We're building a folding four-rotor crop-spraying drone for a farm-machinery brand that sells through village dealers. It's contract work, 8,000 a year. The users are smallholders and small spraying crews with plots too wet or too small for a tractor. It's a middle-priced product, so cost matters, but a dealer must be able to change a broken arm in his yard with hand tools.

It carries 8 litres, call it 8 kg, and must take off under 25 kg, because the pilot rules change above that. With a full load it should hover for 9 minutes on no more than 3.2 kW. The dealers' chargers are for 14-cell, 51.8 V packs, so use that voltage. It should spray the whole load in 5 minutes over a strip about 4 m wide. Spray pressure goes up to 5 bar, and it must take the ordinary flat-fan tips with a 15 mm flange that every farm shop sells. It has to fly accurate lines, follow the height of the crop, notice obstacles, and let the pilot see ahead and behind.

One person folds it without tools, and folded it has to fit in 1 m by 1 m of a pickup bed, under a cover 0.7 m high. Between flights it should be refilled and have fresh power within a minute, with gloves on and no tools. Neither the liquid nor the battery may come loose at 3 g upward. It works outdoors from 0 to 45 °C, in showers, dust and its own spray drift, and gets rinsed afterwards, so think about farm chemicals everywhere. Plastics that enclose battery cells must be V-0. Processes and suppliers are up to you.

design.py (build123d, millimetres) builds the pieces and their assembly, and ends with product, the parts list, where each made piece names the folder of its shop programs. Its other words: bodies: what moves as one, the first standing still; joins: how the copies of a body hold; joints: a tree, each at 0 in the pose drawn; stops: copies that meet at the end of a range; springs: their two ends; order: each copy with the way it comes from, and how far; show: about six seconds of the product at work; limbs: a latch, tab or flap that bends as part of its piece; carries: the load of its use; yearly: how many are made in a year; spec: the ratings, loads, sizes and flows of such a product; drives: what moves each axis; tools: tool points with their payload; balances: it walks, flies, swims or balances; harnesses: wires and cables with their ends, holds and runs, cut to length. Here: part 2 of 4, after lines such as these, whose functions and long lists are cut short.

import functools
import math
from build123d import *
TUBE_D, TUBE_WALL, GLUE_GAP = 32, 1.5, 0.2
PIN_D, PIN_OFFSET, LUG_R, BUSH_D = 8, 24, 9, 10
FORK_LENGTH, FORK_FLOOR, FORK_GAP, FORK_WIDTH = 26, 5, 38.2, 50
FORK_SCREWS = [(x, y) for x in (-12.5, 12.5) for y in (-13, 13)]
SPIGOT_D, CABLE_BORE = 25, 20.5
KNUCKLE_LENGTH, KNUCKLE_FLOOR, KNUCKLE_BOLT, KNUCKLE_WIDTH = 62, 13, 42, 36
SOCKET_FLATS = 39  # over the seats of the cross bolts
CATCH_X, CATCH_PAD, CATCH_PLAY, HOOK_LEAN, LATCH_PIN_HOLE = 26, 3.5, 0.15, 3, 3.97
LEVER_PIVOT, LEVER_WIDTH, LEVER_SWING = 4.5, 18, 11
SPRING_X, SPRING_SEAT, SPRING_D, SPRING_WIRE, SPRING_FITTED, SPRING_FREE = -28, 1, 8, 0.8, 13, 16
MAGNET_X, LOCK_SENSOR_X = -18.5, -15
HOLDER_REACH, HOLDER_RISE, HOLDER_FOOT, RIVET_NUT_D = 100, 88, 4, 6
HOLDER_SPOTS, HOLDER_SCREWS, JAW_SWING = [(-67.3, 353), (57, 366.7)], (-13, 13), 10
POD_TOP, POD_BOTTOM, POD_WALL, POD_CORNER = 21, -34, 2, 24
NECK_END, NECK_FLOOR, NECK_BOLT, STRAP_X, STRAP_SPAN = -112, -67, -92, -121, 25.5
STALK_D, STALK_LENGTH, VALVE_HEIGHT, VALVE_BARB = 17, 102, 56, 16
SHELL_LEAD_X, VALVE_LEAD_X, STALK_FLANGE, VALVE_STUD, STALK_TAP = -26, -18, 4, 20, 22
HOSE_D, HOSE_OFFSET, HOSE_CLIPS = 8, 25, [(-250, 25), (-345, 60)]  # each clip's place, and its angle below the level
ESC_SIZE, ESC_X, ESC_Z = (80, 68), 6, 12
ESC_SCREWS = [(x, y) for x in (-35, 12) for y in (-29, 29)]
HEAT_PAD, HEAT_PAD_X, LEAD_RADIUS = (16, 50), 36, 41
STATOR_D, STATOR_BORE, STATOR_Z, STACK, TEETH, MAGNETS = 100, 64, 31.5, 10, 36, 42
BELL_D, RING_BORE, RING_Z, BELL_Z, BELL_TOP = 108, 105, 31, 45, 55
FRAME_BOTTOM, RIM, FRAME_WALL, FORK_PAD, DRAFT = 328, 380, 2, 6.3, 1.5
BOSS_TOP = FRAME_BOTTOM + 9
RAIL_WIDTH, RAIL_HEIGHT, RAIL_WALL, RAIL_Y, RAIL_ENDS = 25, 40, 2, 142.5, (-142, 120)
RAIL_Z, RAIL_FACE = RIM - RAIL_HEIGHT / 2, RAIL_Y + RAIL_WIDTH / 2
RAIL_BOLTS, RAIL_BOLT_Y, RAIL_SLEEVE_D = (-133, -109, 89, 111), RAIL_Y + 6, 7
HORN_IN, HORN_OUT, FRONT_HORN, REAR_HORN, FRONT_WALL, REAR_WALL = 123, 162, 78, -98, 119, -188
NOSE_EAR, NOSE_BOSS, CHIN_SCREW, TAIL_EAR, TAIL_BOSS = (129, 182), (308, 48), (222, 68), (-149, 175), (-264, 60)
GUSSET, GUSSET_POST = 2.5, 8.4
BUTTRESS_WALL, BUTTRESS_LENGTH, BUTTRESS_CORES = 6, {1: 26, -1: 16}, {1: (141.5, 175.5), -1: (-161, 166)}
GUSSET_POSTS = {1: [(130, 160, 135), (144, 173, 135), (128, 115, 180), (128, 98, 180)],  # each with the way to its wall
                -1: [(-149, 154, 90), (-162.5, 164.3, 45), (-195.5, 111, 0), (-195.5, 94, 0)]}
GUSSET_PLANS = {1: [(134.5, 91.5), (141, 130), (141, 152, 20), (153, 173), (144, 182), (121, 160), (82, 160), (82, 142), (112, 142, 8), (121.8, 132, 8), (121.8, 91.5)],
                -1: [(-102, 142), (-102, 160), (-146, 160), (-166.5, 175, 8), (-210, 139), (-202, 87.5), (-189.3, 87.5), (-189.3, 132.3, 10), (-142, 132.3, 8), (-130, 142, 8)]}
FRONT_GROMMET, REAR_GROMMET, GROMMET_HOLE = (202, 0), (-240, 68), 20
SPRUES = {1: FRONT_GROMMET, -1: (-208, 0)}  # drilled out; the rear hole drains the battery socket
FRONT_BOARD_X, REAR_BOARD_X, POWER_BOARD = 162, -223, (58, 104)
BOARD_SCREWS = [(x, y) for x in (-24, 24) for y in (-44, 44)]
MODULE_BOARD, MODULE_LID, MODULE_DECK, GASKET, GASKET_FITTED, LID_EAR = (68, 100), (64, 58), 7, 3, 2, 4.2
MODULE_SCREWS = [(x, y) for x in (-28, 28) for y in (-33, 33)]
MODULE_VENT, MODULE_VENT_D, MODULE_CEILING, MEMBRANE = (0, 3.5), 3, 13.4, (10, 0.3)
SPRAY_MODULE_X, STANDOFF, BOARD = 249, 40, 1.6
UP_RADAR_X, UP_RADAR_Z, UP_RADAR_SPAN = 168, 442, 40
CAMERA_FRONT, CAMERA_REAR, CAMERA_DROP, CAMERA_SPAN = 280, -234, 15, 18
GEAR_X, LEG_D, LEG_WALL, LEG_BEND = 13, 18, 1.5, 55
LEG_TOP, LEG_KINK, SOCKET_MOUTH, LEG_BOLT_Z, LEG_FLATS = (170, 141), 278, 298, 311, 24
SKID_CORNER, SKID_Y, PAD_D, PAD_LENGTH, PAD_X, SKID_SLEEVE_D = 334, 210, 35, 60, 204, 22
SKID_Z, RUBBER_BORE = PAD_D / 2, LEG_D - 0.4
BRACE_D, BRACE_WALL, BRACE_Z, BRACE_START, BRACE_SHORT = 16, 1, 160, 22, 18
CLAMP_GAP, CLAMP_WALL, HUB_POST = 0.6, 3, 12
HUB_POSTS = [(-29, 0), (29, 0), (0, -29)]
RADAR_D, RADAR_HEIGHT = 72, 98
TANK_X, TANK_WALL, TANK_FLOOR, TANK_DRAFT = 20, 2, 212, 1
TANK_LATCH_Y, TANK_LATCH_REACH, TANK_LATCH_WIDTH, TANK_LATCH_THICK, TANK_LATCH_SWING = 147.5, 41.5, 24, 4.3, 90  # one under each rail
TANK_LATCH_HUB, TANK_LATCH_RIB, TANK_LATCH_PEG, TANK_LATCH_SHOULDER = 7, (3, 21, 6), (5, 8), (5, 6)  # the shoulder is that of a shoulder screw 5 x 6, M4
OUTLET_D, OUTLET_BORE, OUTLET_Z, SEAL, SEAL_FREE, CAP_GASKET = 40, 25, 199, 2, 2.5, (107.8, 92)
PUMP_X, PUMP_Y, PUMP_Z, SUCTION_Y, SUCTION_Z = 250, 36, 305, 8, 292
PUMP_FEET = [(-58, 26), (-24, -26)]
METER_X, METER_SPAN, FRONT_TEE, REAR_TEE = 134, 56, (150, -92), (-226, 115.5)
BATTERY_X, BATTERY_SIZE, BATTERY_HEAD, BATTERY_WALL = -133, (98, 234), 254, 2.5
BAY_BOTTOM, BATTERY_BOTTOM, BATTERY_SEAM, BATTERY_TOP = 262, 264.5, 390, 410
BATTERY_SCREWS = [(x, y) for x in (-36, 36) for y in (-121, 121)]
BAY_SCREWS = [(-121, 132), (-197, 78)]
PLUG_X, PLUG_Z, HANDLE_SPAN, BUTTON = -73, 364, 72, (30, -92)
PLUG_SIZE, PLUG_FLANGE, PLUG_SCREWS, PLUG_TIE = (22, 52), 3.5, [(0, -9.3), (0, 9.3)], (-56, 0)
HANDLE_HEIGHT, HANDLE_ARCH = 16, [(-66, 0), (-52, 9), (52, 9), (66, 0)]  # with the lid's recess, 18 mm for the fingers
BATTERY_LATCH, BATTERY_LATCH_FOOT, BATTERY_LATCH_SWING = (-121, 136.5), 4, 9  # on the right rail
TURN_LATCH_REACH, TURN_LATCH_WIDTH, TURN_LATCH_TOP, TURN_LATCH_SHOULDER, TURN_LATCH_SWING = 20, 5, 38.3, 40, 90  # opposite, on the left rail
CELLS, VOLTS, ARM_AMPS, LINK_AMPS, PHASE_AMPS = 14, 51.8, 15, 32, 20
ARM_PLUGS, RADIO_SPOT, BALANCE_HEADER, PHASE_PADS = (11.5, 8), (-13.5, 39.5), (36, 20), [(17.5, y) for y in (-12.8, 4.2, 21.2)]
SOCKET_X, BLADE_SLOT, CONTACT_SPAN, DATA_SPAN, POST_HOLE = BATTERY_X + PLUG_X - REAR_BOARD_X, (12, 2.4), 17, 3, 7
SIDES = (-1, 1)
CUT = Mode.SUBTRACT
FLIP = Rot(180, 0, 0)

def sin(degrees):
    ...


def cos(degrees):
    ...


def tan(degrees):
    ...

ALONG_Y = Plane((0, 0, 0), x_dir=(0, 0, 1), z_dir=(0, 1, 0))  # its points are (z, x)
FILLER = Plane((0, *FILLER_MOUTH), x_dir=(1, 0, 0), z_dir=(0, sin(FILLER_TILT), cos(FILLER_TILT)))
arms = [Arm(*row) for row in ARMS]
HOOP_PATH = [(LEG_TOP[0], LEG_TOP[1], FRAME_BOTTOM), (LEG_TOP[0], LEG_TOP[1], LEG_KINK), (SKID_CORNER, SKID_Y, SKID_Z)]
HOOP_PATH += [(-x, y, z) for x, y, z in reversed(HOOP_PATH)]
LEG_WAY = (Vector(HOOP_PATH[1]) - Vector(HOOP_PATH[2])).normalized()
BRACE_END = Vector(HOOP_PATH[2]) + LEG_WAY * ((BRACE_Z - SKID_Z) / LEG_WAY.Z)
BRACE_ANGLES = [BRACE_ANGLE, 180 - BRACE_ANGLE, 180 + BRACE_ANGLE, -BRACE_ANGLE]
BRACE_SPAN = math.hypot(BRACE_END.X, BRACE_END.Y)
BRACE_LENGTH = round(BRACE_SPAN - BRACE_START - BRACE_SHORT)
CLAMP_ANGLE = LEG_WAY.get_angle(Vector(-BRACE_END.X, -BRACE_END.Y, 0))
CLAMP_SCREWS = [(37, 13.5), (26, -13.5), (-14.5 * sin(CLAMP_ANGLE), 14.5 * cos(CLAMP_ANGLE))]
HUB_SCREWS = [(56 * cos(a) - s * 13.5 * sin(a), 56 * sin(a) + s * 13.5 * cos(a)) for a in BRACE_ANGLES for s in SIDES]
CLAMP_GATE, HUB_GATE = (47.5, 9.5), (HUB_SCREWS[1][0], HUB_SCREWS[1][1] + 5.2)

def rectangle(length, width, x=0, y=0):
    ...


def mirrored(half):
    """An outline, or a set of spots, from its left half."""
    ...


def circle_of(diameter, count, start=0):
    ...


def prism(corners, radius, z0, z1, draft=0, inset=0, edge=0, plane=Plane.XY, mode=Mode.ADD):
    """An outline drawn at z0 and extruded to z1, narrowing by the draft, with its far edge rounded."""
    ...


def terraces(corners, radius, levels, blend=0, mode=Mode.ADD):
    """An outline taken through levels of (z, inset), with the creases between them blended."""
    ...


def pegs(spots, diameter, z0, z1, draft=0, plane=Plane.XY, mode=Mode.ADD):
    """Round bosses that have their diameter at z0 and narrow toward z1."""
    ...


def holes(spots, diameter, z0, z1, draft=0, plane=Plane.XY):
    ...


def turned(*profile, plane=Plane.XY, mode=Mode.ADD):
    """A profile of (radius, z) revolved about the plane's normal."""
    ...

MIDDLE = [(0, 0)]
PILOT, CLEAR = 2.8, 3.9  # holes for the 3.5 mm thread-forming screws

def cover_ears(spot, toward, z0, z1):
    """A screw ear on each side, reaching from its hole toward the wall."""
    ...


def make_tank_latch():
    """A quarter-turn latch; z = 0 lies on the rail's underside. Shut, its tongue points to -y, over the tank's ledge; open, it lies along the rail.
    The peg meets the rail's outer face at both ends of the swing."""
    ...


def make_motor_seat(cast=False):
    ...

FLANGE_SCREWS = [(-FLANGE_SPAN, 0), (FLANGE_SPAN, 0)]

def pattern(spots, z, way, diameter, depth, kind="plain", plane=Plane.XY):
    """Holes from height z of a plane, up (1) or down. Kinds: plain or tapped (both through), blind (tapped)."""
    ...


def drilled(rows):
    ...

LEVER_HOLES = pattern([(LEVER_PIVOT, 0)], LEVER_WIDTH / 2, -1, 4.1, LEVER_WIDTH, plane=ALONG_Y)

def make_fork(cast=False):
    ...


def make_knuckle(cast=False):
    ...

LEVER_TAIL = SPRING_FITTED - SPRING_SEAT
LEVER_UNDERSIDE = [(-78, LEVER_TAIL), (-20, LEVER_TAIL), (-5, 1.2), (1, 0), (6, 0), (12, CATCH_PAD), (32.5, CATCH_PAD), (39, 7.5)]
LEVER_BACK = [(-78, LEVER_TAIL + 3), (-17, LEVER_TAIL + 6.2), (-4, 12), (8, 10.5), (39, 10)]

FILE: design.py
def make_latch_lever(cast=False):
    """A sprung hasp whose ramp rides over the catch screw. The head's top edge bears in its slot 3.6 degrees past centre, so load keeps it shut."""
    across, high, _ = HEADS["ISO4762"][5]
    slot_end = CATCH_X + across / 2 + CATCH_PLAY + (CATCH_PAD + high - 0.5) * tan(HOOK_LEAN)
    with BuildPart() as lever:
        prism(rectangle(115, LEVER_WIDTH, -18.7), 5, 0, 20, 2)
        prism(LEVER_UNDERSIDE + LEVER_BACK[::-1], 0, -12, 12, plane=Plane.XZ, mode=Mode.INTERSECT)
        prism(mirrored([(slot_end, 5.1, 4.9), (-7.5, 5.1)]), 1.5, 0, 20, HOOK_LEAN, mode=CUT)
        pegs([(SPRING_X, 0)], 5.6, LEVER_TAIL, 4.8, 4)  # guides the spring, and ends the swing
        if not cast:
            drilled(LEVER_HOLES)
    return lever.part


def make_latch_spring():
    return ring(SPRING_D, SPRING_D - 2 * SPRING_WIRE, SPRING_FITTED)


HOLDER_HOLES = pattern([(0, z) for z in HOLDER_SCREWS], 0, 1, 4.5, HOLDER_FOOT + 0.5, plane=Plane.YZ)


def make_arm_holder(moulded=False):
    """x stands out from the rail, y rises. The folded tube lies slantwise in the jaws, which flare to both sides."""
    slope, strut, waist = math.degrees(math.atan2(HOLDER_RISE, HOLDER_REACH)), math.hypot(HOLDER_RISE, HOLDER_REACH), TUBE_D / 2 + 1.4
    along, jaws = Plane.XY.rotated((0, 0, slope)), Plane((HOLDER_REACH, HOLDER_RISE, 0))
    with BuildPart() as holder:
        for side in SIDES:
            prism(rectangle(strut, 18, strut / 2 - 10), 0, 0, side * 8, 1.5, plane=along)
            for pocket in ([(34.4, -6.2), (34.4, 6.2), (9.6, 6.2), (-1.4, -6.2)], *[rectangle(24, 12.4, 48.6 + 26 * k) for k in range(3)]):
                prism(pocket, 1.5, side * 8, side * 1, 1.5, plane=along, mode=CUT)
            prism(rectangle(2 * HOLDER_FOOT + 0.2, 37, 0, 5.5), 0, 0, side * 19, 0.5)
        split(bisect_by=Plane.YZ)
        turned((0, -8), (waist + 3.6, -8), (waist + 3.8, 0), (waist + 3.6, 8), (0, 8), plane=jaws)
        turned((0, -8), (waist + 2.6, -8), (waist, 0), (waist + 2.6, 8), (0, 8), plane=jaws, mode=CUT)
        for side in SIDES:
            prism([(30, 27), (10.3, waist - 3.5), (4, 0.5 - waist), (30, -27)], 0, 0, side * 8, -18, plane=jaws.rotated((0, 0, 12)), mode=CUT)
        if not moulded:
            drilled(HOLDER_HOLES)
    return holder.part


# ---- Frame

def fork_pad(fore, inset):
    """The two corners of the frame's left fork face, from nose to tail."""
    arm = next(a for a in arms if a.fore == fore and a.left > 0)
    middle, across = arm.root.position - arm.along * inset, Vector(-arm.along.Y, arm.along.X, 0)
    return [(p.X, p.Y, 3) for p in (middle - across * 31, middle + across * 31)]


def frame_plan(fore, inset):
    if fore > 0:
        return mirrored([(291, 60), (236, 82), (203, 86), *fork_pad(1, inset), (FRONT_WALL, HORN_OUT), (FRONT_HORN, HORN_OUT), (FRONT_HORN, HORN_IN), (FRONT_WALL, HORN_IN)])
    return mirrored([(REAR_WALL, HORN_IN), (REAR_HORN, HORN_IN), (REAR_HORN, HORN_OUT), (-148, HORN_OUT), *fork_pad(-1, inset), (-258, 100)])


def floor_bosses(fore):
    """Spots for M3 screws from above, and for M4 screws from below."""
    if fore > 0:
        return ([(c + x, y) for c in (FRONT_BOARD_X, SPRAY_MODULE_X) for x, y in BOARD_SCREWS],
                mirrored([FRONT_TEE, CHIN_SCREW, (METER_X, METER_SPAN), (CAMERA_FRONT, CAMERA_SPAN), *[(PUMP_X + x, PUMP_Y + y) for x, y in PUMP_FEET]]))
    return [(REAR_BOARD_X + x, y) for x, y in BOARD_SCREWS], mirrored([REAR_TEE, *BAY_SCREWS, (CAMERA_REAR, CAMERA_SPAN)])


def rail_bolts(fore):
    return mirrored([(x, RAIL_BOLT_Y) for x in RAIL_BOLTS if x * fore > 0])


def gusset_screws(fore):
    return mirrored([post[:2] for post in GUSSET_POSTS[fore]])


def gusset_holes(fore):
    return [(gusset_screws(fore)[:4], 4.2), (rail_bolts(fore)[:2], 5.2)]


def gusset(fore):
    """Ties the tops of the frame's walls to each other and to the rail, so that the arm's moment passes the corner. The right one is the left one turned over."""
    with BuildPart() as plate:
        prism(GUSSET_PLANS[fore], 5, 0, GUSSET)
        for spots, diameter in gusset_holes(fore):
            holes(spots, diameter, 0, GUSSET)
    return plate.part


def make_front_gusset():
    return gusset(1)


def make_rear_gusset():
    return gusset(-1)


def frame_holes(fore):
    above, below = floor_bosses(fore)
    rows = [*pattern([SPRUES[fore]], FRAME_BOTTOM + FRAME_WALL, -1, GROMMET_HOLE, FRAME_BOTTOM + FRAME_WALL - SOCKET_MOUTH),
            *pattern(above, BOSS_TOP, -1, 3, 9, "tapped"), *pattern(below, FRAME_BOTTOM, 1, 4, 9, "tapped"),
            *pattern(rail_bolts(fore), FRAME_BOTTOM, 1, 5, 12, "tapped"), *pattern(mirrored([NOSE_EAR if fore > 0 else TAIL_EAR]), RIM, -1, 4, 7, "tapped"),
            *pattern(gusset_screws(fore), RIM, -1, 4, 9, "blind")]
    for arm in arms:
        if arm.fore == fore:
            rows += pattern(MIDDLE, 0, -1, SPIGOT_D, 8.5, plane=Plane(arm.root)) + pattern(FORK_SCREWS, 0, -1, 5, 8.5, "tapped", Plane(arm.root))
            rows += pattern([(arm.left * LEG_TOP[1], LEG_BOLT_Z)], GEAR_X + fore * (LEG_TOP[0] + LEG_FLATS / 2), -fore, 4.2, LEG_FLATS + 0.5, plane=Plane.YZ)
    return rows


def rail_notches(fore):
    for side in SIDES:
        prism(rectangle(10, RAIL_WIDTH + 0.4, FRONT_HORN if fore > 0 else REAR_HORN, side * RAIL_Y), 0, RIM - RAIL_HEIGHT - 0.5, RIM, -3, mode=CUT)


def frame(fore, cast):
    """A tray that takes two forks, both rails, two legs and the boards."""
    floor, legs = FRAME_BOTTOM + FRAME_WALL, mirrored([(GEAR_X + fore * LEG_TOP[0], LEG_TOP[1])])
    horn, ear, toward, boss = (FRONT_HORN, NOSE_EAR, -47, NOSE_BOSS) if fore > 0 else (REAR_HORN, TAIL_EAR, -130, TAIL_BOSS)
    above, below = floor_bosses(fore)
    with BuildPart() as room:
        prism(frame_plan(fore, FORK_PAD - FRAME_WALL), 6, RIM, floor, DRAFT, FRAME_WALL)
        for x, y, turn in mirrored(GUSSET_POSTS[fore]):
            post = Plane((x, y, 0), x_dir=(cos(turn), math.copysign(sin(turn), y), 0), z_dir=(0, 0, 1))
            prism(mirrored([(16, GUSSET_POST / 2, 0), (-GUSSET_POST / 2, GUSSET_POST / 2)]), 4, RIM, floor, -1, plane=post, mode=CUT)
        for arm in arms:
            if arm.fore == fore:  # a thicker wall leads the fork's thrust from its pad to the first post
                x, y, _ = max(fork_pad(fore, 0), key=lambda corner: corner[1])
                wall = Plane((x, arm.left * y, 0), x_dir=arm.along, z_dir=(0, 0, 1))
                prism(rectangle(2 * BUTTRESS_LENGTH[fore], 2 * BUTTRESS_WALL), 0, RIM, floor, -DRAFT, plane=wall, mode=CUT)
    with BuildPart() as tray:
        prism(frame_plan(fore, -2), 6, RIM, FRAME_BOTTOM, DRAFT)
        cover_ears(ear, toward, RIM, RIM - 7)
        prism(rectangle(30, 2 * boss[1] + 12, boss[0] - fore * 9), 5, RIM, RIM - 2.5, 3)  # the ledge under the cover's bosses
        add(room.part, mode=CUT)
        for arm in arms:
            if arm.fore == fore:
                prism(rectangle(110, 110), 0, 0, 5, plane=Plane(arm.root), mode=CUT)
        for x, y in legs:
            prism(rectangle(LEG_FLATS, LEG_FLATS, x, y), 8, FRAME_BOTTOM + 1, SOCKET_MOUTH, 0.75, (LEG_BOLT_Z - FRAME_BOTTOM - 1) * tan(0.75))
        rail_notches(fore)
        holes(legs, LEG_D + 0.1, FRAME_BOTTOM, SOCKET_MOUTH, -0.75)
        holes(mirrored([BUTTRESS_CORES[fore]]), 6.5, FRAME_BOTTOM, FRAME_BOTTOM + 26, 2)  # cored where the thicker wall meets its post
        pegs(rail_bolts(fore), 11, floor - 1, RIM - RAIL_HEIGHT, 3)
        for x, y in rail_bolts(fore):  # ribs lead the rail's moment into the horn's walls
            prism(rectangle(5, HORN_OUT - HORN_IN - 4.4, x, math.copysign(RAIL_Y, y)), 0, floor - 1, RIM - RAIL_HEIGHT - 0.5, 3)
        pegs(above, 7.5, floor - 1, BOSS_TOP, 3)
        pegs(below, 8.8, floor - 1, BOSS_TOP, 3)
        holes(mirrored([boss]), CLEAR, RIM - 2.5, RIM, -3)
        if fore < 0:
            holes([REAR_GROMMET], GROMMET_HOLE, FRAME_BOTTOM, floor, -3)
        holes(mirrored([(horn + fore * x, RAIL_Y + 12) for x in (22, 43)]), 4, FRAME_BOTTOM, floor, -3)  # drains
        if not cast:
            drilled(frame_holes(fore))
    return tray.part


def make_front_frame(cast=False):
    return frame(1, cast)


def make_rear_frame(cast=False):
    return frame(-1, cast)


def rail_holes(left):
    bolts = [(x, left * (RAIL_BOLT_Y - RAIL_Y)) for x in RAIL_BOLTS]
    rows = pattern(bolts, RAIL_HEIGHT / 2, -1, RAIL_SLEEVE_D + 0.2, RAIL_WALL + 1) + pattern(bolts, -RAIL_HEIGHT / 2, 1, 5.5, RAIL_WALL)
    rows += pattern([(TANK_X, left * (TANK_LATCH_Y - RAIL_Y))], -RAIL_HEIGHT / 2, 1, RIVET_NUT_D, RAIL_WALL)
    rows += pattern([(BATTERY_LATCH[0], left * (BATTERY_LATCH[1] - RAIL_Y))], RAIL_HEIGHT / 2, -1, RIVET_NUT_D, RAIL_WALL)
    return rows + pattern([(z - RAIL_Z, x + step) for x, z in HOLDER_SPOTS for step in HOLDER_SCREWS], left * RAIL_WIDTH / 2, -left, RIVET_NUT_D, RAIL_WALL, plane=ALONG_Y)


def rail(left):
    with BuildPart() as tube:
        prism(rectangle(RAIL_WIDTH, RAIL_HEIGHT), 3, *RAIL_ENDS, plane=Plane.YZ)
        prism(rectangle(RAIL_WIDTH, RAIL_HEIGHT), 3, *RAIL_ENDS, inset=RAIL_WALL, plane=Plane.YZ, mode=CUT)
        drilled(rail_holes(left))
    return tube.part


def make_left_rail():
    return rail(1)


def make_right_rail():
    return rail(-1)


def make_battery_bay():
    """A cradle under the rear frame; its front wall rises between battery and tank."""
    length, width = BATTERY_SIZE[0] + 5, BATTERY_SIZE[1] + 5
    plan, front = rectangle(length, width, BATTERY_X), BATTERY_X + length / 2
    with BuildPart() as bay:
        prism(plan, 12, FRAME_BOTTOM, BAY_BOTTOM, 1, edge=4)
        prism(mirrored([(front + 24, 116.5, 1), (front + 24, 124, 2), (-108, 124), (-114, 139), (-128, 139), (-134, 124), (-190, 124), (-204, 90)])
              + [(front + 8, -116.5), (front + 8, 116.5)], 4, FRAME_BOTTOM, FRAME_BOTTOM - 3, 1)
        for side in SIDES:
            with BuildPart(mode=Mode.PRIVATE) as cheek:
                prism(rectangle(40, 3.2, front + 3, side * 118.3), 0, FRAME_BOTTOM, BAY_BOTTOM + 6, 0.75)
                split(bisect_by=Plane((front - 4, 0, BAY_BOTTOM + 6), z_dir=(-cos(31), 0, sin(31))))
            add(cheek.part)
            prism(rectangle(17, 26, front - 15, side * 98), 5, BAY_BOTTOM + 1, BAY_BOTTOM - 16, 2, edge=3)
        prism(plan, 12, FRAME_BOTTOM, BATTERY_BOTTOM, 1, 2.5, 1.5, mode=CUT)
        for side in SIDES:
            prism(rectangle(12, 21, front - 15, side * 98), 2.5, BATTERY_BOTTOM, BAY_BOTTOM - 13.5, 2, mode=CUT)
            prism(rectangle(64, 66, BATTERY_X, side * 42), 10, BATTERY_BOTTOM, BAY_BOTTOM, 3, mode=CUT)
        prism(rectangle(3.6, 210, front + 0.5), 1.5, FRAME_BOTTOM, RIM + 22, 0.6)
        holes(mirrored(BAY_SCREWS), 4.5, FRAME_BOTTOM - 3, FRAME_BOTTOM)
    return bay.part


LATCH_STEM, LATCH_HEEL = BATTERY_HEAD / 2 + 0.6 - BATTERY_LATCH[1], 4.7
BATTERY_LATCH_HOLES = pattern(MIDDLE, BATTERY_LATCH_FOOT, -1, 4.2, BATTERY_LATCH_FOOT, plane=ALONG_Y)


def make_battery_latch(moulded=False):
    """Stands on the rail with its screw at the origin; y rises, and the hook reaches over the battery's lid toward -x."""
    x, hook = LATCH_STEM, BATTERY_TOP - RIM + 0.3
    profile = [(x, 0), (LATCH_HEEL, 0), (LATCH_HEEL, BATTERY_LATCH_FOOT), (x + 2.6, BATTERY_LATCH_FOOT, 1.5),
               (x + 1.9, hook + 12), (x, hook + 12), (x - 3.3, hook + 1), (x - 3.3, hook), (x, hook)]
    with BuildPart() as latch:
        for side in SIDES:
            prism(profile, 0, 0, side * 7, 0.5)
        if not moulded:
            drilled(BATTERY_LATCH_HOLES)
    return latch.part


def make_battery_turn_latch():
    """A quarter-turn latch; z = 0 lies on the left rail's top. Shut, its finger points to -y, over the battery's lid; open, it lies along the rail.
    Two flats of its foot meet the gusset's edge, one at each end of the swing."""
    flat, hook = GUSSET_PLANS[-1][0][1] - BATTERY_LATCH[1], BATTERY_TOP - RIM + 0.3
    foot = [(flat, -flat), (flat, flat, 7), (-flat, flat), (-flat, -flat)]
    with BuildPart() as latch:
        terraces(foot, 1, [(z, (GUSSET - hook + abs(hook - z)) * tan(0.5)) for z in (0, hook, TURN_LATCH_TOP)])
        prism(rectangle(TURN_LATCH_WIDTH, TURN_LATCH_REACH - 3, 0, -(TURN_LATCH_REACH + 3) / 2), 2, hook, TURN_LATCH_TOP, 1, edge=1)
        holes(MIDDLE, TANK_LATCH_SHOULDER[0] + 0.25, 0, TURN_LATCH_TOP, -0.5)
    return latch.part


# ---- Battery, about its own middle

HEAD_PLAN = mirrored([((BATTERY_SIZE[0] + 1) / 2, BATTERY_HEAD / 2), (-(BATTERY_SIZE[0] + 1) / 2, BATTERY_HEAD / 2), (-(BATTERY_SIZE[0] + 1) / 2, 33, 4), (PLUG_X - 17, 33)])
PLUG_POSTS = [(PLUG_X + x, y) for x, y in PLUG_SCREWS]
LID_POSTS = [*PLUG_POSTS, PLUG_TIE]


def make_battery_case():
    plan = rectangle(*BATTERY_SIZE)
    with BuildPart() as case:
        prism(plan, 10, BATTERY_SEAM, BATTERY_BOTTOM, 0.75, edge=4)
        prism(HEAD_PLAN, 8, BATTERY_SEAM, BATTERY_SEAM - BATTERY_WALL, 3)
        prism(rectangle(*PLUG_SIZE, PLUG_X), 4, BATTERY_SEAM, BATTERY_SEAM - BATTERY_WALL, 3, -0.5, mode=CUT)
        pegs(BATTERY_SCREWS, 8.8, BATTERY_SEAM, BATTERY_SEAM - 9.5, 1)
        prism(plan, 10, BATTERY_SEAM, BATTERY_BOTTOM + BATTERY_WALL, 0.75, BATTERY_WALL, 1.5, mode=CUT)
        holes(BATTERY_SCREWS, PILOT, BATTERY_SEAM, BATTERY_SEAM - 8, 0.5)
        holes([PLUG_TIE], CLEAR, BATTERY_SEAM, BATTERY_SEAM - BATTERY_WALL, -0.5)
    return case.part


LID_RECESS = BATTERY_TOP - 9
CHARGE_LAMPS = [(x, BUTTON[1]) for x in (-24, -14, -4, 6)]


def lid_body(wall=0):
    with BuildPart() as body:
        prism(HEAD_PLAN, 8, BATTERY_SEAM, BATTERY_TOP - wall, 2, wall, 3 - wall)
        if not wall:  # a square ledge for the latch
            prism(rectangle(18, 5, BATTERY_LATCH[0] - BATTERY_X, 2.4 - BATTERY_HEAD / 2), 0, BATTERY_SEAM, BATTERY_TOP, 0.75)
        prism(rectangle(82, 118), 14, BATTERY_TOP, LID_RECESS - wall, 30, -1.15 * wall, mode=CUT)  # room for the fingers
        for x, y in BATTERY_SCREWS:
            prism(rectangle(9, 20, x, y + math.copysign(5.5, y)), 4, BATTERY_SEAM + BATTERY_WALL - 1.2 * wall, BATTERY_TOP, -2, -wall, mode=CUT)
    return body.part


def make_battery_lid():
    with BuildPart() as lid:
        add(lid_body())
        add(lid_body(BATTERY_WALL), mode=CUT)
        pegs(LID_POSTS, 7, BATTERY_SEAM + BOARD, BATTERY_TOP - 1, -0.75)  # these lead the plug's push and pull past the board to the case
        holes(LID_POSTS, PILOT, BATTERY_SEAM + BOARD, BATTERY_TOP - BATTERY_WALL, 0.5)
        holes(BATTERY_SCREWS, CLEAR, BATTERY_SEAM, BATTERY_SEAM + BATTERY_WALL, -0.5)
        for x in (-30, -22, 22, 30):
            prism(rectangle(2, 90, x), 0.8, LID_RECESS, LID_RECESS + 3, 3)
        for spots, diameter in ((mirrored([(0, HANDLE_SPAN)]), CLEAR), ([BUTTON], 12.2), (CHARGE_LAMPS, 3)):
            holes(spots, diameter, BATTERY_TOP - BATTERY_WALL, BATTERY_TOP)
    return lid.part


def make_battery_handle():
    plan, screws = rectangle(24, 2 * HANDLE_SPAN + 20), mirrored([(0, HANDLE_SPAN)])
    with BuildPart() as handle:
        prism(plan, 9, 0, HANDLE_HEIGHT, 1.5, edge=5)
        prism(plan, 9, 0, HANDLE_HEIGHT - 2.5, 1.5, 2.5, 2.5, mode=CUT)
        prism(rectangle(1.4, 2 * HANDLE_SPAN), 0, 0, HANDLE_HEIGHT - 2, -1)
        pegs(screws, 7.5, 0, HANDLE_HEIGHT - 2, -1)
        holes(screws, PILOT, 0, HANDLE_HEIGHT - 2.5, 0.5)
        prism(HANDLE_ARCH[::-1], 0, -15, 15, plane=Plane.YZ, mode=CUT)
    return handle.part


# ---- Landing gear, about its own middle

HOOP_HOLES = [row for end in SIDES for row in pattern([(LEG_TOP[1], LEG_BOLT_Z)], end * (LEG_TOP[0] + LEG_D / 2), -end, 4.5, LEG_D, plane=Plane.YZ)]


def make_skid_hoop():
    with BuildPart() as hoop:
        with BuildLine():
            path = FilletPolyline(*HOOP_PATH, radius=LEG_BEND)
        with BuildSketch(Plane(HOOP_PATH[0])):
            Circle(LEG_D / 2)
            Circle(LEG_D / 2 - LEG_WALL, mode=CUT)
        sweep(path=path)
        drilled(HOOP_HOLES)
    return hoop.part


def make_skid_pad():
    r, end = PAD_D / 2, PAD_LENGTH / 2
    half = [(r - 3.5, 2), (r, 4), (r, 14), (r - 3.5, 16), (r - 3.5, 19), (r - 2, 20), (r - 2, 23), (SKID_SLEEVE_D / 2, end), (RUBBER_BORE / 2, end)]
    with BuildPart() as pad:
        turned(*mirrored(half), plane=Plane.YZ)
    return pad.part


SKID_SLEEVE = 2 * PAD_X - PAD_LENGTH


def make_skid_sleeve():
    return ring(SKID_SLEEVE_D, RUBBER_BORE, SKID_SLEEVE)


def make_brace():
    return ring(BRACE_D, BRACE_D - 2 * BRACE_WALL, BRACE_LENGTH)


def lying(angle):
    """A plane whose normal lies in the floor at that angle."""
    return Plane((0, 0, 0), x_dir=(0, 0, -1), z_dir=(cos(angle), sin(angle), 0))


def saddle(diameter, start, end, angle):
    r = diameter / 2 + CLAMP_WALL
    turned((0, start - 4), (r, start), (r, end), (0, end + 4), plane=lying(angle))


def brace_socket(floor, angle):
    turned((0, floor - 3), (BRACE_D / 2, floor), (BRACE_D / 2, 80), (0, 80), plane=lying(angle), mode=CUT)


def clamp_bosses(spots, threaded):
    pegs(spots, 9.5, 0, 11 if threaded else 3, 2)
    if threaded:
        holes(spots, PILOT, 0, 11, 0.5)
    else:
        holes(spots, CLEAR, 0, 3)
        holes(spots, 7.4, 3, 15, -2)


def brace_clamp(threaded):
    with BuildPart() as half:
        saddle(LEG_D, -20, 24, CLAMP_ANGLE)
        saddle(BRACE_D, 4, 46, 0)
        prism([(4, 0), (40, 0), (40, 16), (16, 20)], 2, 0, 3, 3)
        prism(rectangle(4, 2, CLAMP_GATE[0] - 2, CLAMP_GATE[1]), 0, 0, 2.2)  # gate pad
        clamp_bosses(CLAMP_SCREWS, threaded)
        holes(MIDDLE, LEG_D, -40, 40, plane=lying(CLAMP_ANGLE))
        brace_socket(BRACE_SPAN - BRACE_START - BRACE_LENGTH, 0)
        holes(MIDDLE, BRACE_D - 2 * BRACE_WALL, 0, 60, plane=lying(0))
        split(bisect_by=Plane.XY.offset(CLAMP_GAP / 2))
        if threaded:
            mirror(about=Plane.XY, mode=Mode.REPLACE)
    return half.part


def make_brace_clamp():
    return brace_clamp(True)


def make_brace_clamp_cap():
    return brace_clamp(False)


def brace_hub(threaded):
    with BuildPart() as half:
        prism(mirrored([(58, 24), (28, 48), (0, 36, 20), (-28, 48), (-58, 24)]), 6, 0, 3, 3)
        for angle in BRACE_ANGLES:
            saddle(BRACE_D, BRACE_START - 3, 68, angle)
        prism(rectangle(2.6, 2, HUB_GATE[0], HUB_GATE[1] - 1), 0, 0, 2.6)  # gate pad
        clamp_bosses(HUB_SCREWS, threaded)
        pegs(HUB_POSTS, 10.5, 0, HUB_POST, 1.5)
        holes(HUB_POSTS, 4.8, 0, HUB_POST, 0.5)
        for angle in BRACE_ANGLES:
            brace_socket(BRACE_START, angle)
        split(bisect_by=Plane.XY.offset(CLAMP_GAP / 2))
        if threaded:
            mirror(about=Plane.XY, mode=Mode.REPLACE)
    return half.part


def make_lower_hub():
    return brace_hub(True)


def make_upper_hub():
    return brace_hub(False)


# ---- Flight and spray modules

MODULE_HOLES = pattern(MODULE_SCREWS, MODULE_DECK, -1, 3, MODULE_DECK, "tapped")


def make_module_base(cast=False):
    with BuildPart() as base:
        prism(rectangle(*MODULE_BOARD), 4, MODULE_DECK, 0, 2, -1)
        prism(rectangle(*MODULE_BOARD), 4, MODULE_DECK, 1.6, 3, 1, mode=CUT)
        pegs(MODULE_SCREWS, 7, 1, MODULE_DECK, 3)
        holes(BOARD_SCREWS, 3.4, 0, 1.6, -3)
        if not cast:
            drilled(MODULE_HOLES)
    return base.part


def make_module_lid():
    """z = 0 lies on the board: the ears bear there, and the rim squeezes the gasket."""
    with BuildPart() as lid:
        prism(rectangle(*MODULE_LID), 4, GASKET_FITTED, 15, 2, edge=2.5)
        for x, y in MODULE_SCREWS:
            prism(rectangle(7, 10, x, y - math.copysign(1.5, y)), 3, GASKET_FITTED, LID_EAR, 3)
        pegs(MODULE_SCREWS, 6.4, GASKET_FITTED, 0, 3)
        prism(rectangle(*MODULE_LID), 4, GASKET_FITTED, MODULE_CEILING, 2.5, 1.6, 1, mode=CUT)
        for k in range(-3, 4):
            prism(rectangle(52, 1.8, 0, 7 * k), 0.7, 15, 19, 3)
        holes(MODULE_SCREWS, 3.4, 0, LID_EAR, -3)
        holes([MODULE_VENT], MODULE_VENT_D, 15, MODULE_CEILING, -3)  # the barometer breathes through a membrane under this hole
    return lid.part


GASKET_EDGES = (-0.6, 2.6)


def make_module_gasket():
    with BuildPart() as gasket:
        prism(rectangle(*MODULE_LID), 4, 0, GASKET, inset=GASKET_EDGES[0])
        prism(rectangle(*MODULE_LID), 4, 0, GASKET, inset=GASKET_EDGES[1], mode=CUT)
    return gasket.part


# ---- Circuit boards, bare

BATTERY_BOARD = mirrored([(42, 104), (-42, 104), (-42, 27), (PLUG_X - 12, 27)])

def board(corners, *rows, blades=None):
    with BuildPart() as bare:
        prism(corners, 2, 0, BOARD)
        for spots, diameter in rows:
            holes(spots, diameter, 0, BOARD)
        for side in SIDES if blades else ():
            prism(rectangle(*BLADE_SLOT, blades, side * CONTACT_SPAN), 1.1, 0, BOARD, mode=CUT)
            holes([(blades, side * DATA_SPAN)], 1.7, 0, BOARD)
    return bare.part


def make_speed_controller():
    return board(rectangle(*ESC_SIZE), (ESC_SCREWS, 3.2), (PHASE_PADS, 3))


def make_front_power_board():
    return board(rectangle(*POWER_BOARD), (BOARD_SCREWS, 3.2))


def make_rear_power_board():
    return board(rectangle(*POWER_BOARD), (BOARD_SCREWS, 3.2), blades=SOCKET_X)


def make_module_board():
    return board(rectangle(*MODULE_BOARD), (MODULE_SCREWS, 3.2))


def make_battery_board():
    return board(BATTERY_BOARD, (CELL_POSTS, POST_HOLE), (LID_POSTS, 4), blades=PLUG_X)


def ring(outside, bore, height):
    with BuildPart() as part:
        pegs(MIDDLE, outside, 0, height)
        holes(MIDDLE, bore, 0, height)
    return part.part


# ---- Standard parts

HEADS = {"ISO4762": {3: (5.5, 3, 2.5), 4: (7, 4, 3), 5: (8.5, 5, 4)}, "ISO7380": {4: (7.6, 2.2, 2.5), 5: (9.5, 2.75, 3)}, "TAPPING": {3.5: (6.6, 2.9, 2)}}
NUTS = {4: (7, 3.2, 5), 5: (8, 4.7, 6.2), 6: (10, 5.2, 7)}


def hexagon(flats):
    return circle_of(flats / cos(30), 6)


@functools.cache
def screw(standard, d, length):
    across, high, key = HEADS[standard][d]
    r = across / 2
    crown = [(r, high - 0.3), (r - 0.3, high)] if standard == "ISO4762" else [(r, 0.25 * high), (0.8 * r, 0.7 * high), (0.5 * r, high)]
    with BuildPart() as part:
        turned((0, -length), (0.38 * d, -length), (d / 2, 0.12 * d - length), (d / 2, 0), (r, 0), *crown, (0, high))
        prism(hexagon(key), 0, high, 0.45 * high, mode=CUT)
    return part.part


def nut(d, flats, high, collar=0):
    with BuildPart() as part:
        prism(hexagon(flats), 0, 0, high)
        if collar:
            pegs(MIDDLE, 0.94 * flats, high, collar, 15)
        holes(MIDDLE, d, 0, max(high, collar))
    return part.part


def round_part(*profile):
    with BuildPart() as part:
        turned(*profile)
    return part.part


def make_hinge_pin():
    with BuildPart() as pin:  # ISO 7379
        turned((0, 5.5), (6.5, 5.5), (6.5, 0), (3.985, 0), (3.985, -FORK_WIDTH), (3, -FORK_WIDTH), (3, -FORK_WIDTH - 11), (0, -FORK_WIDTH - 11))
        prism(hexagon(4), 0, 5.5, 2, mode=CUT)
    return pin.part


def make_tank_latch_screw(length=TANK_LATCH_SHOULDER[1]):
    d, head = TANK_LATCH_SHOULDER[0], 4
    with BuildPart() as pivot:
        turned((0, -8), (1.6, -8), (2, -7.6), (2, -2), (1.5, -2), (1.5, 0), (d / 2, 0), (d / 2, length), (4.5, length), (4.5, length + head), (0, length + head))
        prism(hexagon(2.5), 0, length + head, length + 2, mode=CUT)
    return pivot.part


def make_standoff():
    with BuildPart() as standoff:
        prism(hexagon(5.5), 0, 0, STANDOFF)
        pegs(MIDDLE, 3, 0, -8)
        holes(MIDDLE, 3, STANDOFF, STANDOFF - 9)
    return standoff.part


# ---- Units bought complete

def make_arm_tube(arm):
    """In the hinge's frame; the two cross holes stand at the hinge's cant to each other."""
    end = arm.length + NECK_FLOOR
    with BuildPart() as tube:
        pegs(MIDDLE, TUBE_D, KNUCKLE_FLOOR, end)
        holes(MIDDLE, TUBE_D - 2 * TUBE_WALL, KNUCKLE_FLOOR, end)
        holes([(KNUCKLE_BOLT, 0)], 4.2, -20, 20, plane=ALONG_Y)
        holes([(NECK_BOLT, 0)], 4.2, -20, 20, plane=Plane(arm.hinge.inverse() * arm.pod))
    return tube.part


def make_wound_stator():
    with BuildPart() as stator:
        with BuildSketch(Plane.XY.offset(STATOR_Z)):
            Circle(STATOR_D / 2)
            Circle(STATOR_BORE / 2, mode=CUT)
            with PolarLocations(44, TEETH, 180 / TEETH):
                Rectangle(16, 2.4, mode=CUT)
        extrude(amount=STACK)
        with PolarLocations(42.25, TEETH), Locations((0, 0, STATOR_Z + STACK / 2)):
            Box(10.5, 5.9, STACK + 5)  # coils
    return stator.part


def make_magnet_ring():
    with BuildPart() as rotor:
        with BuildSketch(Plane.XY.offset(STATOR_Z)):
            Circle(RING_BORE / 2 + 0.5)
            Circle(STATOR_D / 2 + 0.5, mode=CUT)
            with PolarLocations(RING_BORE / 2, MAGNETS):
                Rectangle(8, 1.4, mode=CUT)
        extrude(amount=STACK)
        turned((RING_BORE / 2, RING_Z), (BELL_D / 2, RING_Z), (BELL_D / 2, BELL_Z), (RING_BORE / 2, BELL_Z))
    return rotor.part


def make_valve(side):
    """Nozzle body with a solenoid that lies inboard, and a hose barb beside the stalk."""
    with BuildPart() as valve:
        turned((0, VALVE_STUD), (5, VALVE_STUD), (5, 0), (9.5, 0), (9.5, -12), (7, -14), (7, 12 - VALVE_HEIGHT), (9, 11 - VALVE_HEIGHT), (9, 2.7 - VALVE_HEIGHT),
               (7.5, 2.7 - VALVE_HEIGHT), (7.5, -VALVE_HEIGHT), (0, -VALVE_HEIGHT))
        turned((0, 0), (6, 0), (6, -10), (14, -12), (14, -21), (12, -22), (12, -37), (10, -39), (0, -39), plane=Plane((0, 0, -24), x_dir=(0, 1, 0), z_dir=(1, 0, 0)))
        pegs([(VALVE_LEAD_X, 0)], 7, -14, -2)
        prism(rectangle(9, 16, 0, side * 12.5), 4, -11, -2)
        pegs([(0, side * VALVE_BARB)], 8.5, -2, 8)
        holes(MIDDLE, 4, -4, -VALVE_HEIGHT)
        holes([(0, side * VALVE_BARB)], 4, -9, 8)
        holes([(-6.5, 0)], 3.5, 0, side * VALVE_BARB, plane=ALONG_Y)
    return valve.part


def make_arm_lamp():
    with BuildPart() as lamp:
        prism(rectangle(38, 20), 8, 0, -2.5)
        turned((0, -2.5), (9, -2.5), (8, -6), (4, -8), (0, -8))
        holes(FLANGE_SCREWS, CLEAR, 0, -2.5)
    return lamp.part


def make_saddle_strap():
    with BuildPart() as strap:
        pegs(MIDDLE, TUBE_D + 2, -5, 5, plane=Plane.YZ)
        prism(rectangle(10, 2 * STRAP_SPAN + 9), 4, 0, 1)
        holes(MIDDLE, TUBE_D, -5, 5, plane=Plane.YZ)
        split(bisect_by=Plane.XY)
        holes(mirrored([(0, STRAP_SPAN)]), CLEAR, 0, 1)
    return strap.part


def make_hose_clip():
    with BuildPart() as clip:
        pegs(MIDDLE, TUBE_D + 3.2, -5, 5, plane=Plane.YZ)
        pegs([(0, HOSE_OFFSET)], HOSE_D + 3.6, -5, 5, plane=Plane.YZ)
        prism(rectangle(10, 5), 0, 0, HOSE_OFFSET)
        holes(MIDDLE, TUBE_D, -5, 5, plane=Plane.YZ)
        holes([(0, HOSE_OFFSET)], HOSE_D, -5, 5, plane=Plane.YZ)
    return clip.part


def make_block(length, width, height):
    with BuildPart() as block:
        prism(rectangle(length, width), 1, 0, height)
    return block.part


def make_vent_membrane():
    with BuildPart() as membrane:
        pegs(MIDDLE, MEMBRANE[0], 0, -MEMBRANE[1])
    return membrane.part


PUMP_AXIS = Plane((0, 0, PUMP_Z), x_dir=(0, 1, 0), z_dir=(1, 0, 0))
PUMP_OUTLET = 28


def pump_rotor(play, mode):
    turned((0, -66 - play), (3 + play, -66 - play), (3 + play, -60 - play), (11 + play, -60 - play), (11 + play, play - 30), (3 + play, play - 30),
           (3 + play, play - 9), (0, play - 9), plane=PUMP_AXIS, mode=mode)


def make_pump(side):
    inlet = side * (SUCTION_Y - PUMP_Y)
    with BuildPart() as pump:
        prism(rectangle(42, 42), 7, -16, 16, edge=3, plane=PUMP_AXIS)
        pegs(MIDDLE, 38, -16, -70, plane=PUMP_AXIS)
        for x, y in PUMP_FEET:
            prism(rectangle(12, 40, x, side * (y - math.copysign(14, y))), 4, FRAME_BOTTOM, FRAME_BOTTOM - 3)
            prism(rectangle(10, 12, x), 1, FRAME_BOTTOM, PUMP_Z)
            holes([(x, side * y)], 4.5, FRAME_BOTTOM, FRAME_BOTTOM - 3)
        prism(rectangle(16, 16, inlet + side * 2, SUCTION_Z), 5, -8, 8, plane=Plane.YZ)
        pegs([(inlet, SUCTION_Z)], 12, -8, -16, plane=Plane.YZ)
        pegs([(PUMP_Z, 0)], 9, 0, side * PUMP_OUTLET, plane=ALONG_Y)
        holes(MIDDLE, 32, -4, 4, plane=PUMP_AXIS)  # the diaphragm's chamber
        holes([(inlet, SUCTION_Z)], 7, 4, -16, plane=Plane.YZ)
        holes([(SUCTION_Z, 0)], 6, 0, inlet, plane=ALONG_Y)
        holes([(PUMP_Z, 0)], 5, 0, side * PUMP_OUTLET, plane=ALONG_Y)
        holes(MIDDLE, 20, -24, -14, plane=PUMP_AXIS)
        pump_rotor(0.05, CUT)
    return pump.part


def make_pump_shaft():
    with BuildPart() as shaft:
        pump_rotor(0, Mode.ADD)
        pegs([(0, 1.5)], 14, -22, -16, plane=PUMP_AXIS)  # eccentric
    return shaft.part


METER_INLET = (50, 296)


def make_flow_meter():
    with BuildPart() as meter:
        prism(rectangle(24, 80), 5, FRAME_BOTTOM, SUCTION_Z - 8, edge=3)
        prism(rectangle(14, 2 * METER_SPAN + 12), 5, FRAME_BOTTOM, FRAME_BOTTOM - 3)
        outlets = [(side * SUCTION_Y, SUCTION_Z) for side in SIDES]
        pegs(outlets, 12, 0, 20, plane=Plane.YZ)
        pegs([(METER_INLET[1], 0)], 12, 0, METER_INLET[0], plane=ALONG_Y)
        holes(outlets, 7, -2, 20, plane=Plane.YZ)
        holes([(METER_INLET[1], 0)], 7, -14, METER_INLET[0], plane=ALONG_Y)
        holes(mirrored([(0, METER_SPAN)]), 4.5, FRAME_BOTTOM, FRAME_BOTTOM - 3)
    return meter.part


TEE_PORT, TEE_FOOT = 16, -11


def make_hose_tee():
    """Its run lies along y, its branch along +x; the foot's screw is behind the run."""
    with BuildPart() as tee:
        prism(rectangle(22, 12, -6), 5, FRAME_BOTTOM, FRAME_BOTTOM - 3)
        pegs(MIDDLE, 7, FRAME_BOTTOM, PUMP_Z)
        pegs([(PUMP_Z, 0)], 12, -TEE_PORT, TEE_PORT, plane=ALONG_Y)
        pegs(MIDDLE, 11, 0, TEE_PORT, plane=PUMP_AXIS)
        holes([(PUMP_Z, 0)], 5.5, -TEE_PORT, TEE_PORT, plane=ALONG_Y)
        holes(MIDDLE, 5, 0, TEE_PORT, plane=PUMP_AXIS)
        holes([(TEE_FOOT, 0)], 4.5, FRAME_BOTTOM, FRAME_BOTTOM - 3)
    return tee.part


def make_hose_hanger():
    with BuildPart() as hanger:
        prism(rectangle(22, 12, -6), 5, FRAME_BOTTOM, FRAME_BOTTOM - 3)
        pegs(MIDDLE, 7, FRAME_BOTTOM, PUMP_Z)
        pegs([(PUMP_Z, 0)], HOSE_D + 3.6, -5, 5, plane=ALONG_Y)
        holes([(PUMP_Z, 0)], HOSE_D, -5, 5, plane=ALONG_Y)
        holes([(TEE_FOOT, 0)], 4.5, FRAME_BOTTOM, FRAME_BOTTOM - 3)
    return hanger.part


COUPLING_PORT, POPPET_STEM, POPPET_LIFT = (30, 10), 9, 3


def make_tank_coupling():
    x = TANK_X - GEAR_X
    with BuildPart() as coupling:
        prism(rectangle(70, 16), 7, 0, 3)
        pegs([(x, 0)], 28, 0, 21)
        pegs([(COUPLING_PORT[1], x)], 12, 0, COUPLING_PORT[0], plane=ALONG_Y)
        turned((0, 5), (6.1, 5), (6.1, 16), (7.5, 16), (7.5, 18.8), (6.1, 18.8), (6.1, 19.5), (9, 21), (0, 21), plane=Plane((x, 0, 0)), mode=CUT)
        holes([(COUPLING_PORT[1], x)], 7, 0, COUPLING_PORT[0], plane=ALONG_Y)
        pegs([(x, 0)], 3, 4, OUTLET_Z - SEAL - POPPET_STEM - BRACE_Z - HUB_POST)  # pushes the tank's poppet open
        holes(HUB_POSTS[:2], 4.5, 0, 3)
    return coupling.part


def make_strainer():
    with BuildPart() as strainer:
        turned((10.5, 0), (OUTLET_D / 2 + 1.9, 0), (OUTLET_D / 2 + 1.9, SEAL_FREE), (12, SEAL_FREE), (11, 40), (0, 40), (0, 38.5), (9.5, 38.5))
        with PolarLocations(11, 12), Locations((0, 0, 21)):
            Box(8, 1.5, 30, mode=CUT)
        # Its sprung poppet shuts on the outlet cap's floor as the tank is lifted; drawn open and in one with the cage
        turned((0, -POPPET_STEM), (1.5, -POPPET_STEM), (1.5, POPPET_LIFT), (7, POPPET_LIFT), (7, POPPET_LIFT + 2), (1.5, POPPET_LIFT + 3), (1.5, 39), (0, 39))
    return strainer.part


def make_level_sensor():
    with BuildPart() as sensor:
        prism(rectangle(14, 28, 0, -8), 4, 0, 3)
        pegs([(0, -15)], 13, 0, TANK_FLOOR - BRACE_Z - HUB_POST - 1)
        holes(MIDDLE, 4.5, 0, 3)
    return sensor.part


def radar_spindle(play, mode):
    turned((0, play - 6), (10 + play, play - 6), (10 + play, -12 - play), (4 + play, -12 - play), (4 + play, -26), (0, -26), mode=mode)


def make_radar():
    r = RADAR_D / 2
    with BuildPart() as radar:
        turned((0, 0), (r, 0), (r, -19), (r - 0.7, -20), (r, -21), (r - 1, -RADAR_HEIGHT), (0, -RADAR_HEIGHT))
        fillet(radar.edges().sort_by(Axis.Z)[0], 9)
        holes(MIDDLE, RADAR_D - 7, -20, 6 - RADAR_HEIGHT)
        holes(MIDDLE, 3, -RADAR_HEIGHT, 6 - RADAR_HEIGHT)  # breather
        radar_spindle(0.05, CUT)
        holes(HUB_POSTS, 4, 0, -11)
    return radar.part


def make_radar_scanner():
    with BuildPart() as scanner:
        radar_spindle(0, Mode.ADD)
        prism(rectangle(56, 9), 2, -25, 11 - RADAR_HEIGHT)
    return scanner.part


def make_upward_radar():
    with BuildPart() as radar:
        prism(rectangle(66, 94), 12, 0, 2.5)
        prism(rectangle(62, 68), 10, 2.5, 10, 12, edge=2)
        holes(mirrored([(0, UP_RADAR_SPAN)]), CLEAR, 0, 2.5)
    return radar.part


def make_camera():
    """A wide-angle camera between two lamps, looking along +x from a foot at the origin."""
    with BuildPart() as camera:
        prism(rectangle(22, 48, 5), 4, 0, -3)
        prism(rectangle(8, 24, 12), 1, 0, -8)
        prism(rectangle(62, 22, 0, -CAMERA_DROP), 8, 8, 32, edge=2, plane=Plane.YZ)
        pegs([(0, -CAMERA_DROP)], 16, 32, 37, 8, Plane.YZ)
        holes([(0, -CAMERA_DROP)], 10, 37, 35, 30, Plane.YZ)
        holes([(side * 19, -CAMERA_DROP) for side in SIDES], 14, 32, 29, 40, Plane.YZ)
        holes(mirrored([(0, CAMERA_SPAN)]), 4.5, 0, -3)
    return camera.part


CELL, CELL_PITCH, CELL_Z = (86, 14, 112), 15, BATTERY_BOTTOM + BATTERY_WALL
CELL_POSTS = [(-20, -70), (-20, 70)]


def make_cell_stack():
    with BuildPart() as stack:
        for k in range(CELLS):
            prism(rectangle(*CELL[:2], 0, (k - (CELLS - 1) / 2) * CELL_PITCH), 2, CELL_Z, CELL_Z + CELL[2])
        prism(rectangle(70, (CELLS - 1) * CELL_PITCH), 0, CELL_Z + 8, CELL_Z + CELL[2] + 3)  # foam leaves and the welded tabs' carrier
        pegs(CELL_POSTS, 9, CELL_Z + CELL[2], BATTERY_SEAM)
        prism(rectangle(3, 38, *BALANCE_HEADER), 0, CELL_Z + CELL[2], BATTERY_SEAM)
    return stack.part


def contact_blades(z0, z1, play, mode):
    for side in SIDES:
        prism(rectangle(12 + play, 2 + play, 0, side * CONTACT_SPAN), 0, z0, z1 - play, mode=mode)
    pegs(mirrored([(0, DATA_SPAN)]), 1.5 + play, z0, z1 - play, mode=mode)


def make_battery_plug():
    with BuildPart() as plug:
        prism(rectangle(*PLUG_SIZE), 4, BATTERY_SEAM, PLUG_Z + 1)
        holes(PLUG_SCREWS, CLEAR, BATTERY_SEAM, PLUG_Z)
        holes(PLUG_SCREWS, 7.4, BATTERY_SEAM - PLUG_FLANGE, PLUG_Z)
        contact_blades(PLUG_Z + 1, PLUG_Z - 12, 0, Mode.ADD)
    return plug.part


def make_battery_socket():
    with BuildPart() as socket:
        prism(rectangle(20, 52), 4, BOSS_TOP + BOARD, PLUG_Z)
        contact_blades(PLUG_Z, PLUG_Z - 13, 0.04, CUT)
    return socket.part


# ---- Where the copies stand

def spots_at(spots, z, turn=Location(), base=Location()):
    return [base * Pos(x, y, z) * turn for x, y in spots]


def on_pods(spots, z, turn=Location()):
    return [place for arm in arms for place in spots_at(spots, z, turn, arm.pod)]


def on_rotors(spots, *heights):
    return [place for arm in arms for z in heights for place in spots_at(spots, z, base=arm.rotor)]


def on_pivots(*heights, turn=Location()):
    return [pivot * Pos(0, 0, z) * turn for arm in arms for pivot in arm.pivots for z in heights]


def facing(origin, way):
    return Plane(origin, z_dir=way).location


def across_hinges(x, z, reach, *sides):
    return [arm.hinge * facing((x, side * up(arm) * reach, z), (0, side * up(arm), 0)) for arm in arms for side in sides]


def up(arm):
    """Which way along the hinge's y is upward."""
    return math.copysign(1, Plane(arm.hinge).y_dir.Z)


GEAR, TANK, BATTERY = Pos(GEAR_X, 0, 0), Pos(TANK_X, 0, 0), Pos(BATTERY_X, 0, 0)
HUB, CAP, OUTLET = GEAR * Pos(0, 0, BRACE_Z), TANK * FILLER.location * Pos(0, 0, SEAL), TANK * Pos(0, 0, OUTLET_Z - SEAL)
CLAMPS = [GEAR * Plane((a.fore * BRACE_END.X, a.left * BRACE_END.Y, BRACE_Z), x_dir=(inward := Vector(-a.fore * BRACE_END.X, -a.left * BRACE_END.Y, 0)),
                       z_dir=inward.cross(Vector(a.fore * LEG_WAY.X, a.left * LEG_WAY.Y, LEG_WAY.Z))).location for a in arms]
HOLDERS = [Plane((x, left * RAIL_FACE, z), x_dir=(0, left, 0), z_dir=(left * rise, 0, 0)).location for left in SIDES for (x, z), rise in zip(HOLDER_SPOTS, (1, -1))]
GUSSETS = [Pos(0, 0, RIM), Pos(0, 0, RIM + GUSSET) * FLIP]
BATTERY_HOOK = Plane((BATTERY_LATCH[0], -BATTERY_LATCH[1], RIM), x_dir=(0, -1, 0), z_dir=(-1, 0, 0)).location
TURN_LATCH = Pos(*BATTERY_LATCH, RIM)
TANK_LATCHES = [TANK * Rot(0, 0, turn) * Pos(0, TANK_LATCH_Y, RIM - RAIL_HEIGHT) for turn in (180, 0)]
RIVET_NUTS = [*[h * facing((0, 0, z), (-1, 0, 0)) for h in HOLDERS for z in HOLDER_SCREWS], BATTERY_HOOK * facing((0, 0, 0), (0, -1, 0)), *TANK_LATCHES, TURN_LATCH * FLIP]
POWER_BOARDS = [Pos(FRONT_BOARD_X, 0, BOSS_TOP), Pos(REAR_BOARD_X, 0, BOSS_TOP)]
MODULES = [Pos(FRONT_BOARD_X, 0, BOSS_TOP + BOARD + STANDOFF), Pos(SPRAY_MODULE_X, 0, BOSS_TOP)]
CAMERAS = [Pos(CAMERA_FRONT, 0, FRAME_BOTTOM), Pos(CAMERA_REAR, 0, FRAME_BOTTOM) * Rot(0, 0, 180)]
TEES = [Pos(*FRONT_TEE) * Pos(-TEE_FOOT, 0), Pos(*REAR_TEE) * Rot(0, 0, 90) * Pos(-TEE_FOOT, 0)]
HANGERS = [Pos(x, -y) * Rot(0, 0, turn) * Pos(-TEE_FOOT, 0) for (x, y), turn in ((FRONT_TEE, 0), (REAR_TEE, 180))]
TUBE_ENDS = [a.hinge * end for a in arms for end in (Pos(0, 0, KNUCKLE_FLOOR), Pos(0, 0, a.length + NECK_FLOOR) * FLIP)]
VALVE_Z = POD_BOTTOM - STALK_LENGTH
TIP_Z = VALVE_Z - VALVE_HEIGHT - 2.5


def leg_bolts(way):
    return [facing((GEAR_X + a.fore * (LEG_TOP[0] + way * (LEG_FLATS / 2 + 0.03)), a.left * LEG_TOP[1], LEG_BOLT_Z), (way * a.fore, 0, 0)) for a in arms]


def copies(piece, places):
    return [place * piece for place in places]


if __name__ == "__main__":
    m3, m4, tapping = screw("ISO4762", 3, 8), screw("ISO7380", 4, 10), screw("TAPPING", 3.5, 9.5)
    long_tapping, m4_nut, module_board = screw("TAPPING", 3.5, 13), nut(4, *NUTS[4]), make_module_board()
    assembly = Compound(children=[
        Location() * make_front_frame(),  # Front frame-1
        Location() * make_rear_frame(),  # Rear frame-1
        Pos(0, RAIL_Y, RAIL_Z) * make_left_rail(),  # Left rail-1
        Pos(0, -RAIL_Y, RAIL_Z) * make_right_rail(),  # Right rail-1
        *copies(screw("ISO7380", 5, 50), spots_at(rail_bolts(1) + rail_bolts(-1), RIM + GUSSET)),  # Rail bolt
        *copies(make_front_gusset(), GUSSETS),  # Front gusset
        *copies(make_rear_gusset(), GUSSETS),  # Rear gusset
        *copies(m4, spots_at(gusset_screws(1) + gusset_screws(-1), RIM + GUSSET)),  # Gusset screw
        *copies(ring(RAIL_SLEEVE_D, 5.2, RAIL_HEIGHT - RAIL_WALL), spots_at(rail_bolts(1) + rail_bolts(-1), RIM, FLIP)),  # Rail sleeve
        *copies(ring(RIVET_NUT_D + 0.04, 4, 8), RIVET_NUTS),  # Rivet nut
        *copies(make_arm_holder(), HOLDERS),  # Arm holder
        *copies(screw("ISO7380", 4, 12), [h * facing((HOLDER_FOOT, 0, z), (1, 0, 0)) for h in HOLDERS for z in HOLDER_SCREWS]),  # Holder screw
        Location() * make_battery_bay(),  # Battery bay-1
        *copies(m4, spots_at(mirrored(BAY_SCREWS), FRAME_BOTTOM - 3, FLIP)),  # Bay screw
        BATTERY_HOOK * make_battery_latch(),  # Battery latch-1
        BATTERY_HOOK * facing((0, BATTERY_LATCH_FOOT, 0), (0, 1, 0)) * screw("ISO7380", 4, 12),  # Battery latch screw-1
        TURN_LATCH * make_battery_turn_latch(),  # Battery turn latch-1
        TURN_LATCH * Pos(0, 0, TURN_LATCH_TOP) * ring(10, 5.3, 1),  # Turn latch washer-1
        TURN_LATCH * Pos(0, 0, TURN_LATCH_TOP + 1) * ring(10, 5.3, 0.5),  # Turn latch wave washer-1
        TURN_LATCH * make_tank_latch_screw(TURN_LATCH_SHOULDER),  # Turn latch screw-1
        *copies(make_tank_latch(), TANK_LATCHES),  # Tank latch
        *copies(ring(10, 5.3, 1), [place * FLIP * Pos(0, 0, TANK_LATCH_THICK) for place in TANK_LATCHES]),  # Tank latch washer
        *copies(ring(10, 5.3, 0.5), [place * FLIP * Pos(0, 0, TANK_LATCH_THICK + 1) for place in TANK_LATCHES]),  # Tank latch wave washer
        *copies(make_tank_latch_screw(), [place * FLIP for place in TANK_LATCHES]),  # Tank latch screw

        *copies(make_fork(), [a.hinge for a in arms]),  # Fork
        *copies(screw("ISO4762", 5, 12), [p for a in arms for p in spots_at(FORK_SCREWS, FORK_FLOOR, base=a.root)]),  # Fork screw
        *copies(round_part((9, 0), (10, -1), (12, -1), (12, 0), (10.45, 0), (10.75, 6), (9.5, 6), (9, 5)), [a.root * Pos(0, 0, -2.5) for a in arms]),  # Fork grommet
        *copies(make_block(5, 10, FORK_LENGTH - FORK_FLOOR - 2), [a.root * Pos(LOCK_SENSOR_X, 0, FORK_FLOOR) for a in arms]),  # Lock sensor
        *copies(screw("ISO4762", 5, 8), [a.latch * Pos(CATCH_X, 0, CATCH_PAD) for a in arms]),  # Catch screw
        *copies(make_hinge_pin(), across_hinges(PIN_OFFSET, 0, FORK_WIDTH / 2, 1)),  # Hinge pin
        *copies(nut(6, *NUTS[6]), across_hinges(PIN_OFFSET, 0, FORK_WIDTH / 2, -1)),  # Hinge nut
        *copies(make_knuckle(), [a.hinge for a in arms]),  # Knuckle
        *copies(round_part((4.02, 1), (7.5, 1), (7.5, 0), (5.03, 0), (5.03, -5.7), (4.7, -6.5), (4.02, -6.5)), across_hinges(PIN_OFFSET, 0, KNUCKLE_WIDTH / 2, 1, -1)),  # Hinge bush
        *copies(round_part((0, 0), (2, 0), (2, 2), (0, 2)), [a.hinge * Pos(MAGNET_X, 0, 0) for a in arms]),  # Lock magnet
        *copies(make_latch_lever(), [a.latch for a in arms]),  # Latch lever
        *copies(round_part((0, 0), (2, 0), (2, LEVER_WIDTH), (0, LEVER_WIDTH)), [a.latch * facing((0, -LEVER_WIDTH / 2, LEVER_PIVOT), (0, 1, 0)) for a in arms]),  # Latch pin
        *copies(make_latch_spring(), [a.latch * Pos(SPRING_X, 0, -SPRING_SEAT) for a in arms]),  # Latch spring
        arms[0].hinge * make_arm_tube(arms[0]),  # Front right tube-1
        arms[1].hinge * make_arm_tube(arms[1]),  # Front left tube-1
        arms[2].hinge * make_arm_tube(arms[2]),  # Rear left tube-1
        arms[3].hinge * make_arm_tube(arms[3]),  # Rear right tube-1
        *copies(round_part((4.3, 1), (6, 0), (14.6, 0), (14.6, 5), (13.6, 6), (6, 6), (4.3, 5)), TUBE_ENDS),  # Arm grommet
        *copies(screw("ISO7380", 4, 45), across_hinges(0, KNUCKLE_BOLT, SOCKET_FLATS / 2, 1)),  # Knuckle bolt
        *copies(m4_nut, across_hinges(0, KNUCKLE_BOLT, SOCKET_FLATS / 2, -1)),  # Knuckle nut
        *copies(make_hose_clip(), [place for a in arms for place in a.clips]),  # Hose clip

        *copies(make_motor_seat(), on_pods(MIDDLE, 0)),  # Motor seat
        *copies(screw("ISO7380", 4, 45), on_pods([(NECK_BOLT, 0)], SOCKET_FLATS / 2)),  # Seat bolt
        *copies(m4_nut, on_pods([(NECK_BOLT, 0)], -SOCKET_FLATS / 2, FLIP)),  # Seat nut
        *copies(round_part((4.8, -3.7), (8.3, -3.7), (8.3, -2.5), (7.3, -2.5), (7.1, 0), (4.8, 0)), on_pods([(0, LEAD_RADIUS)], POD_TOP)),  # Motor grommet
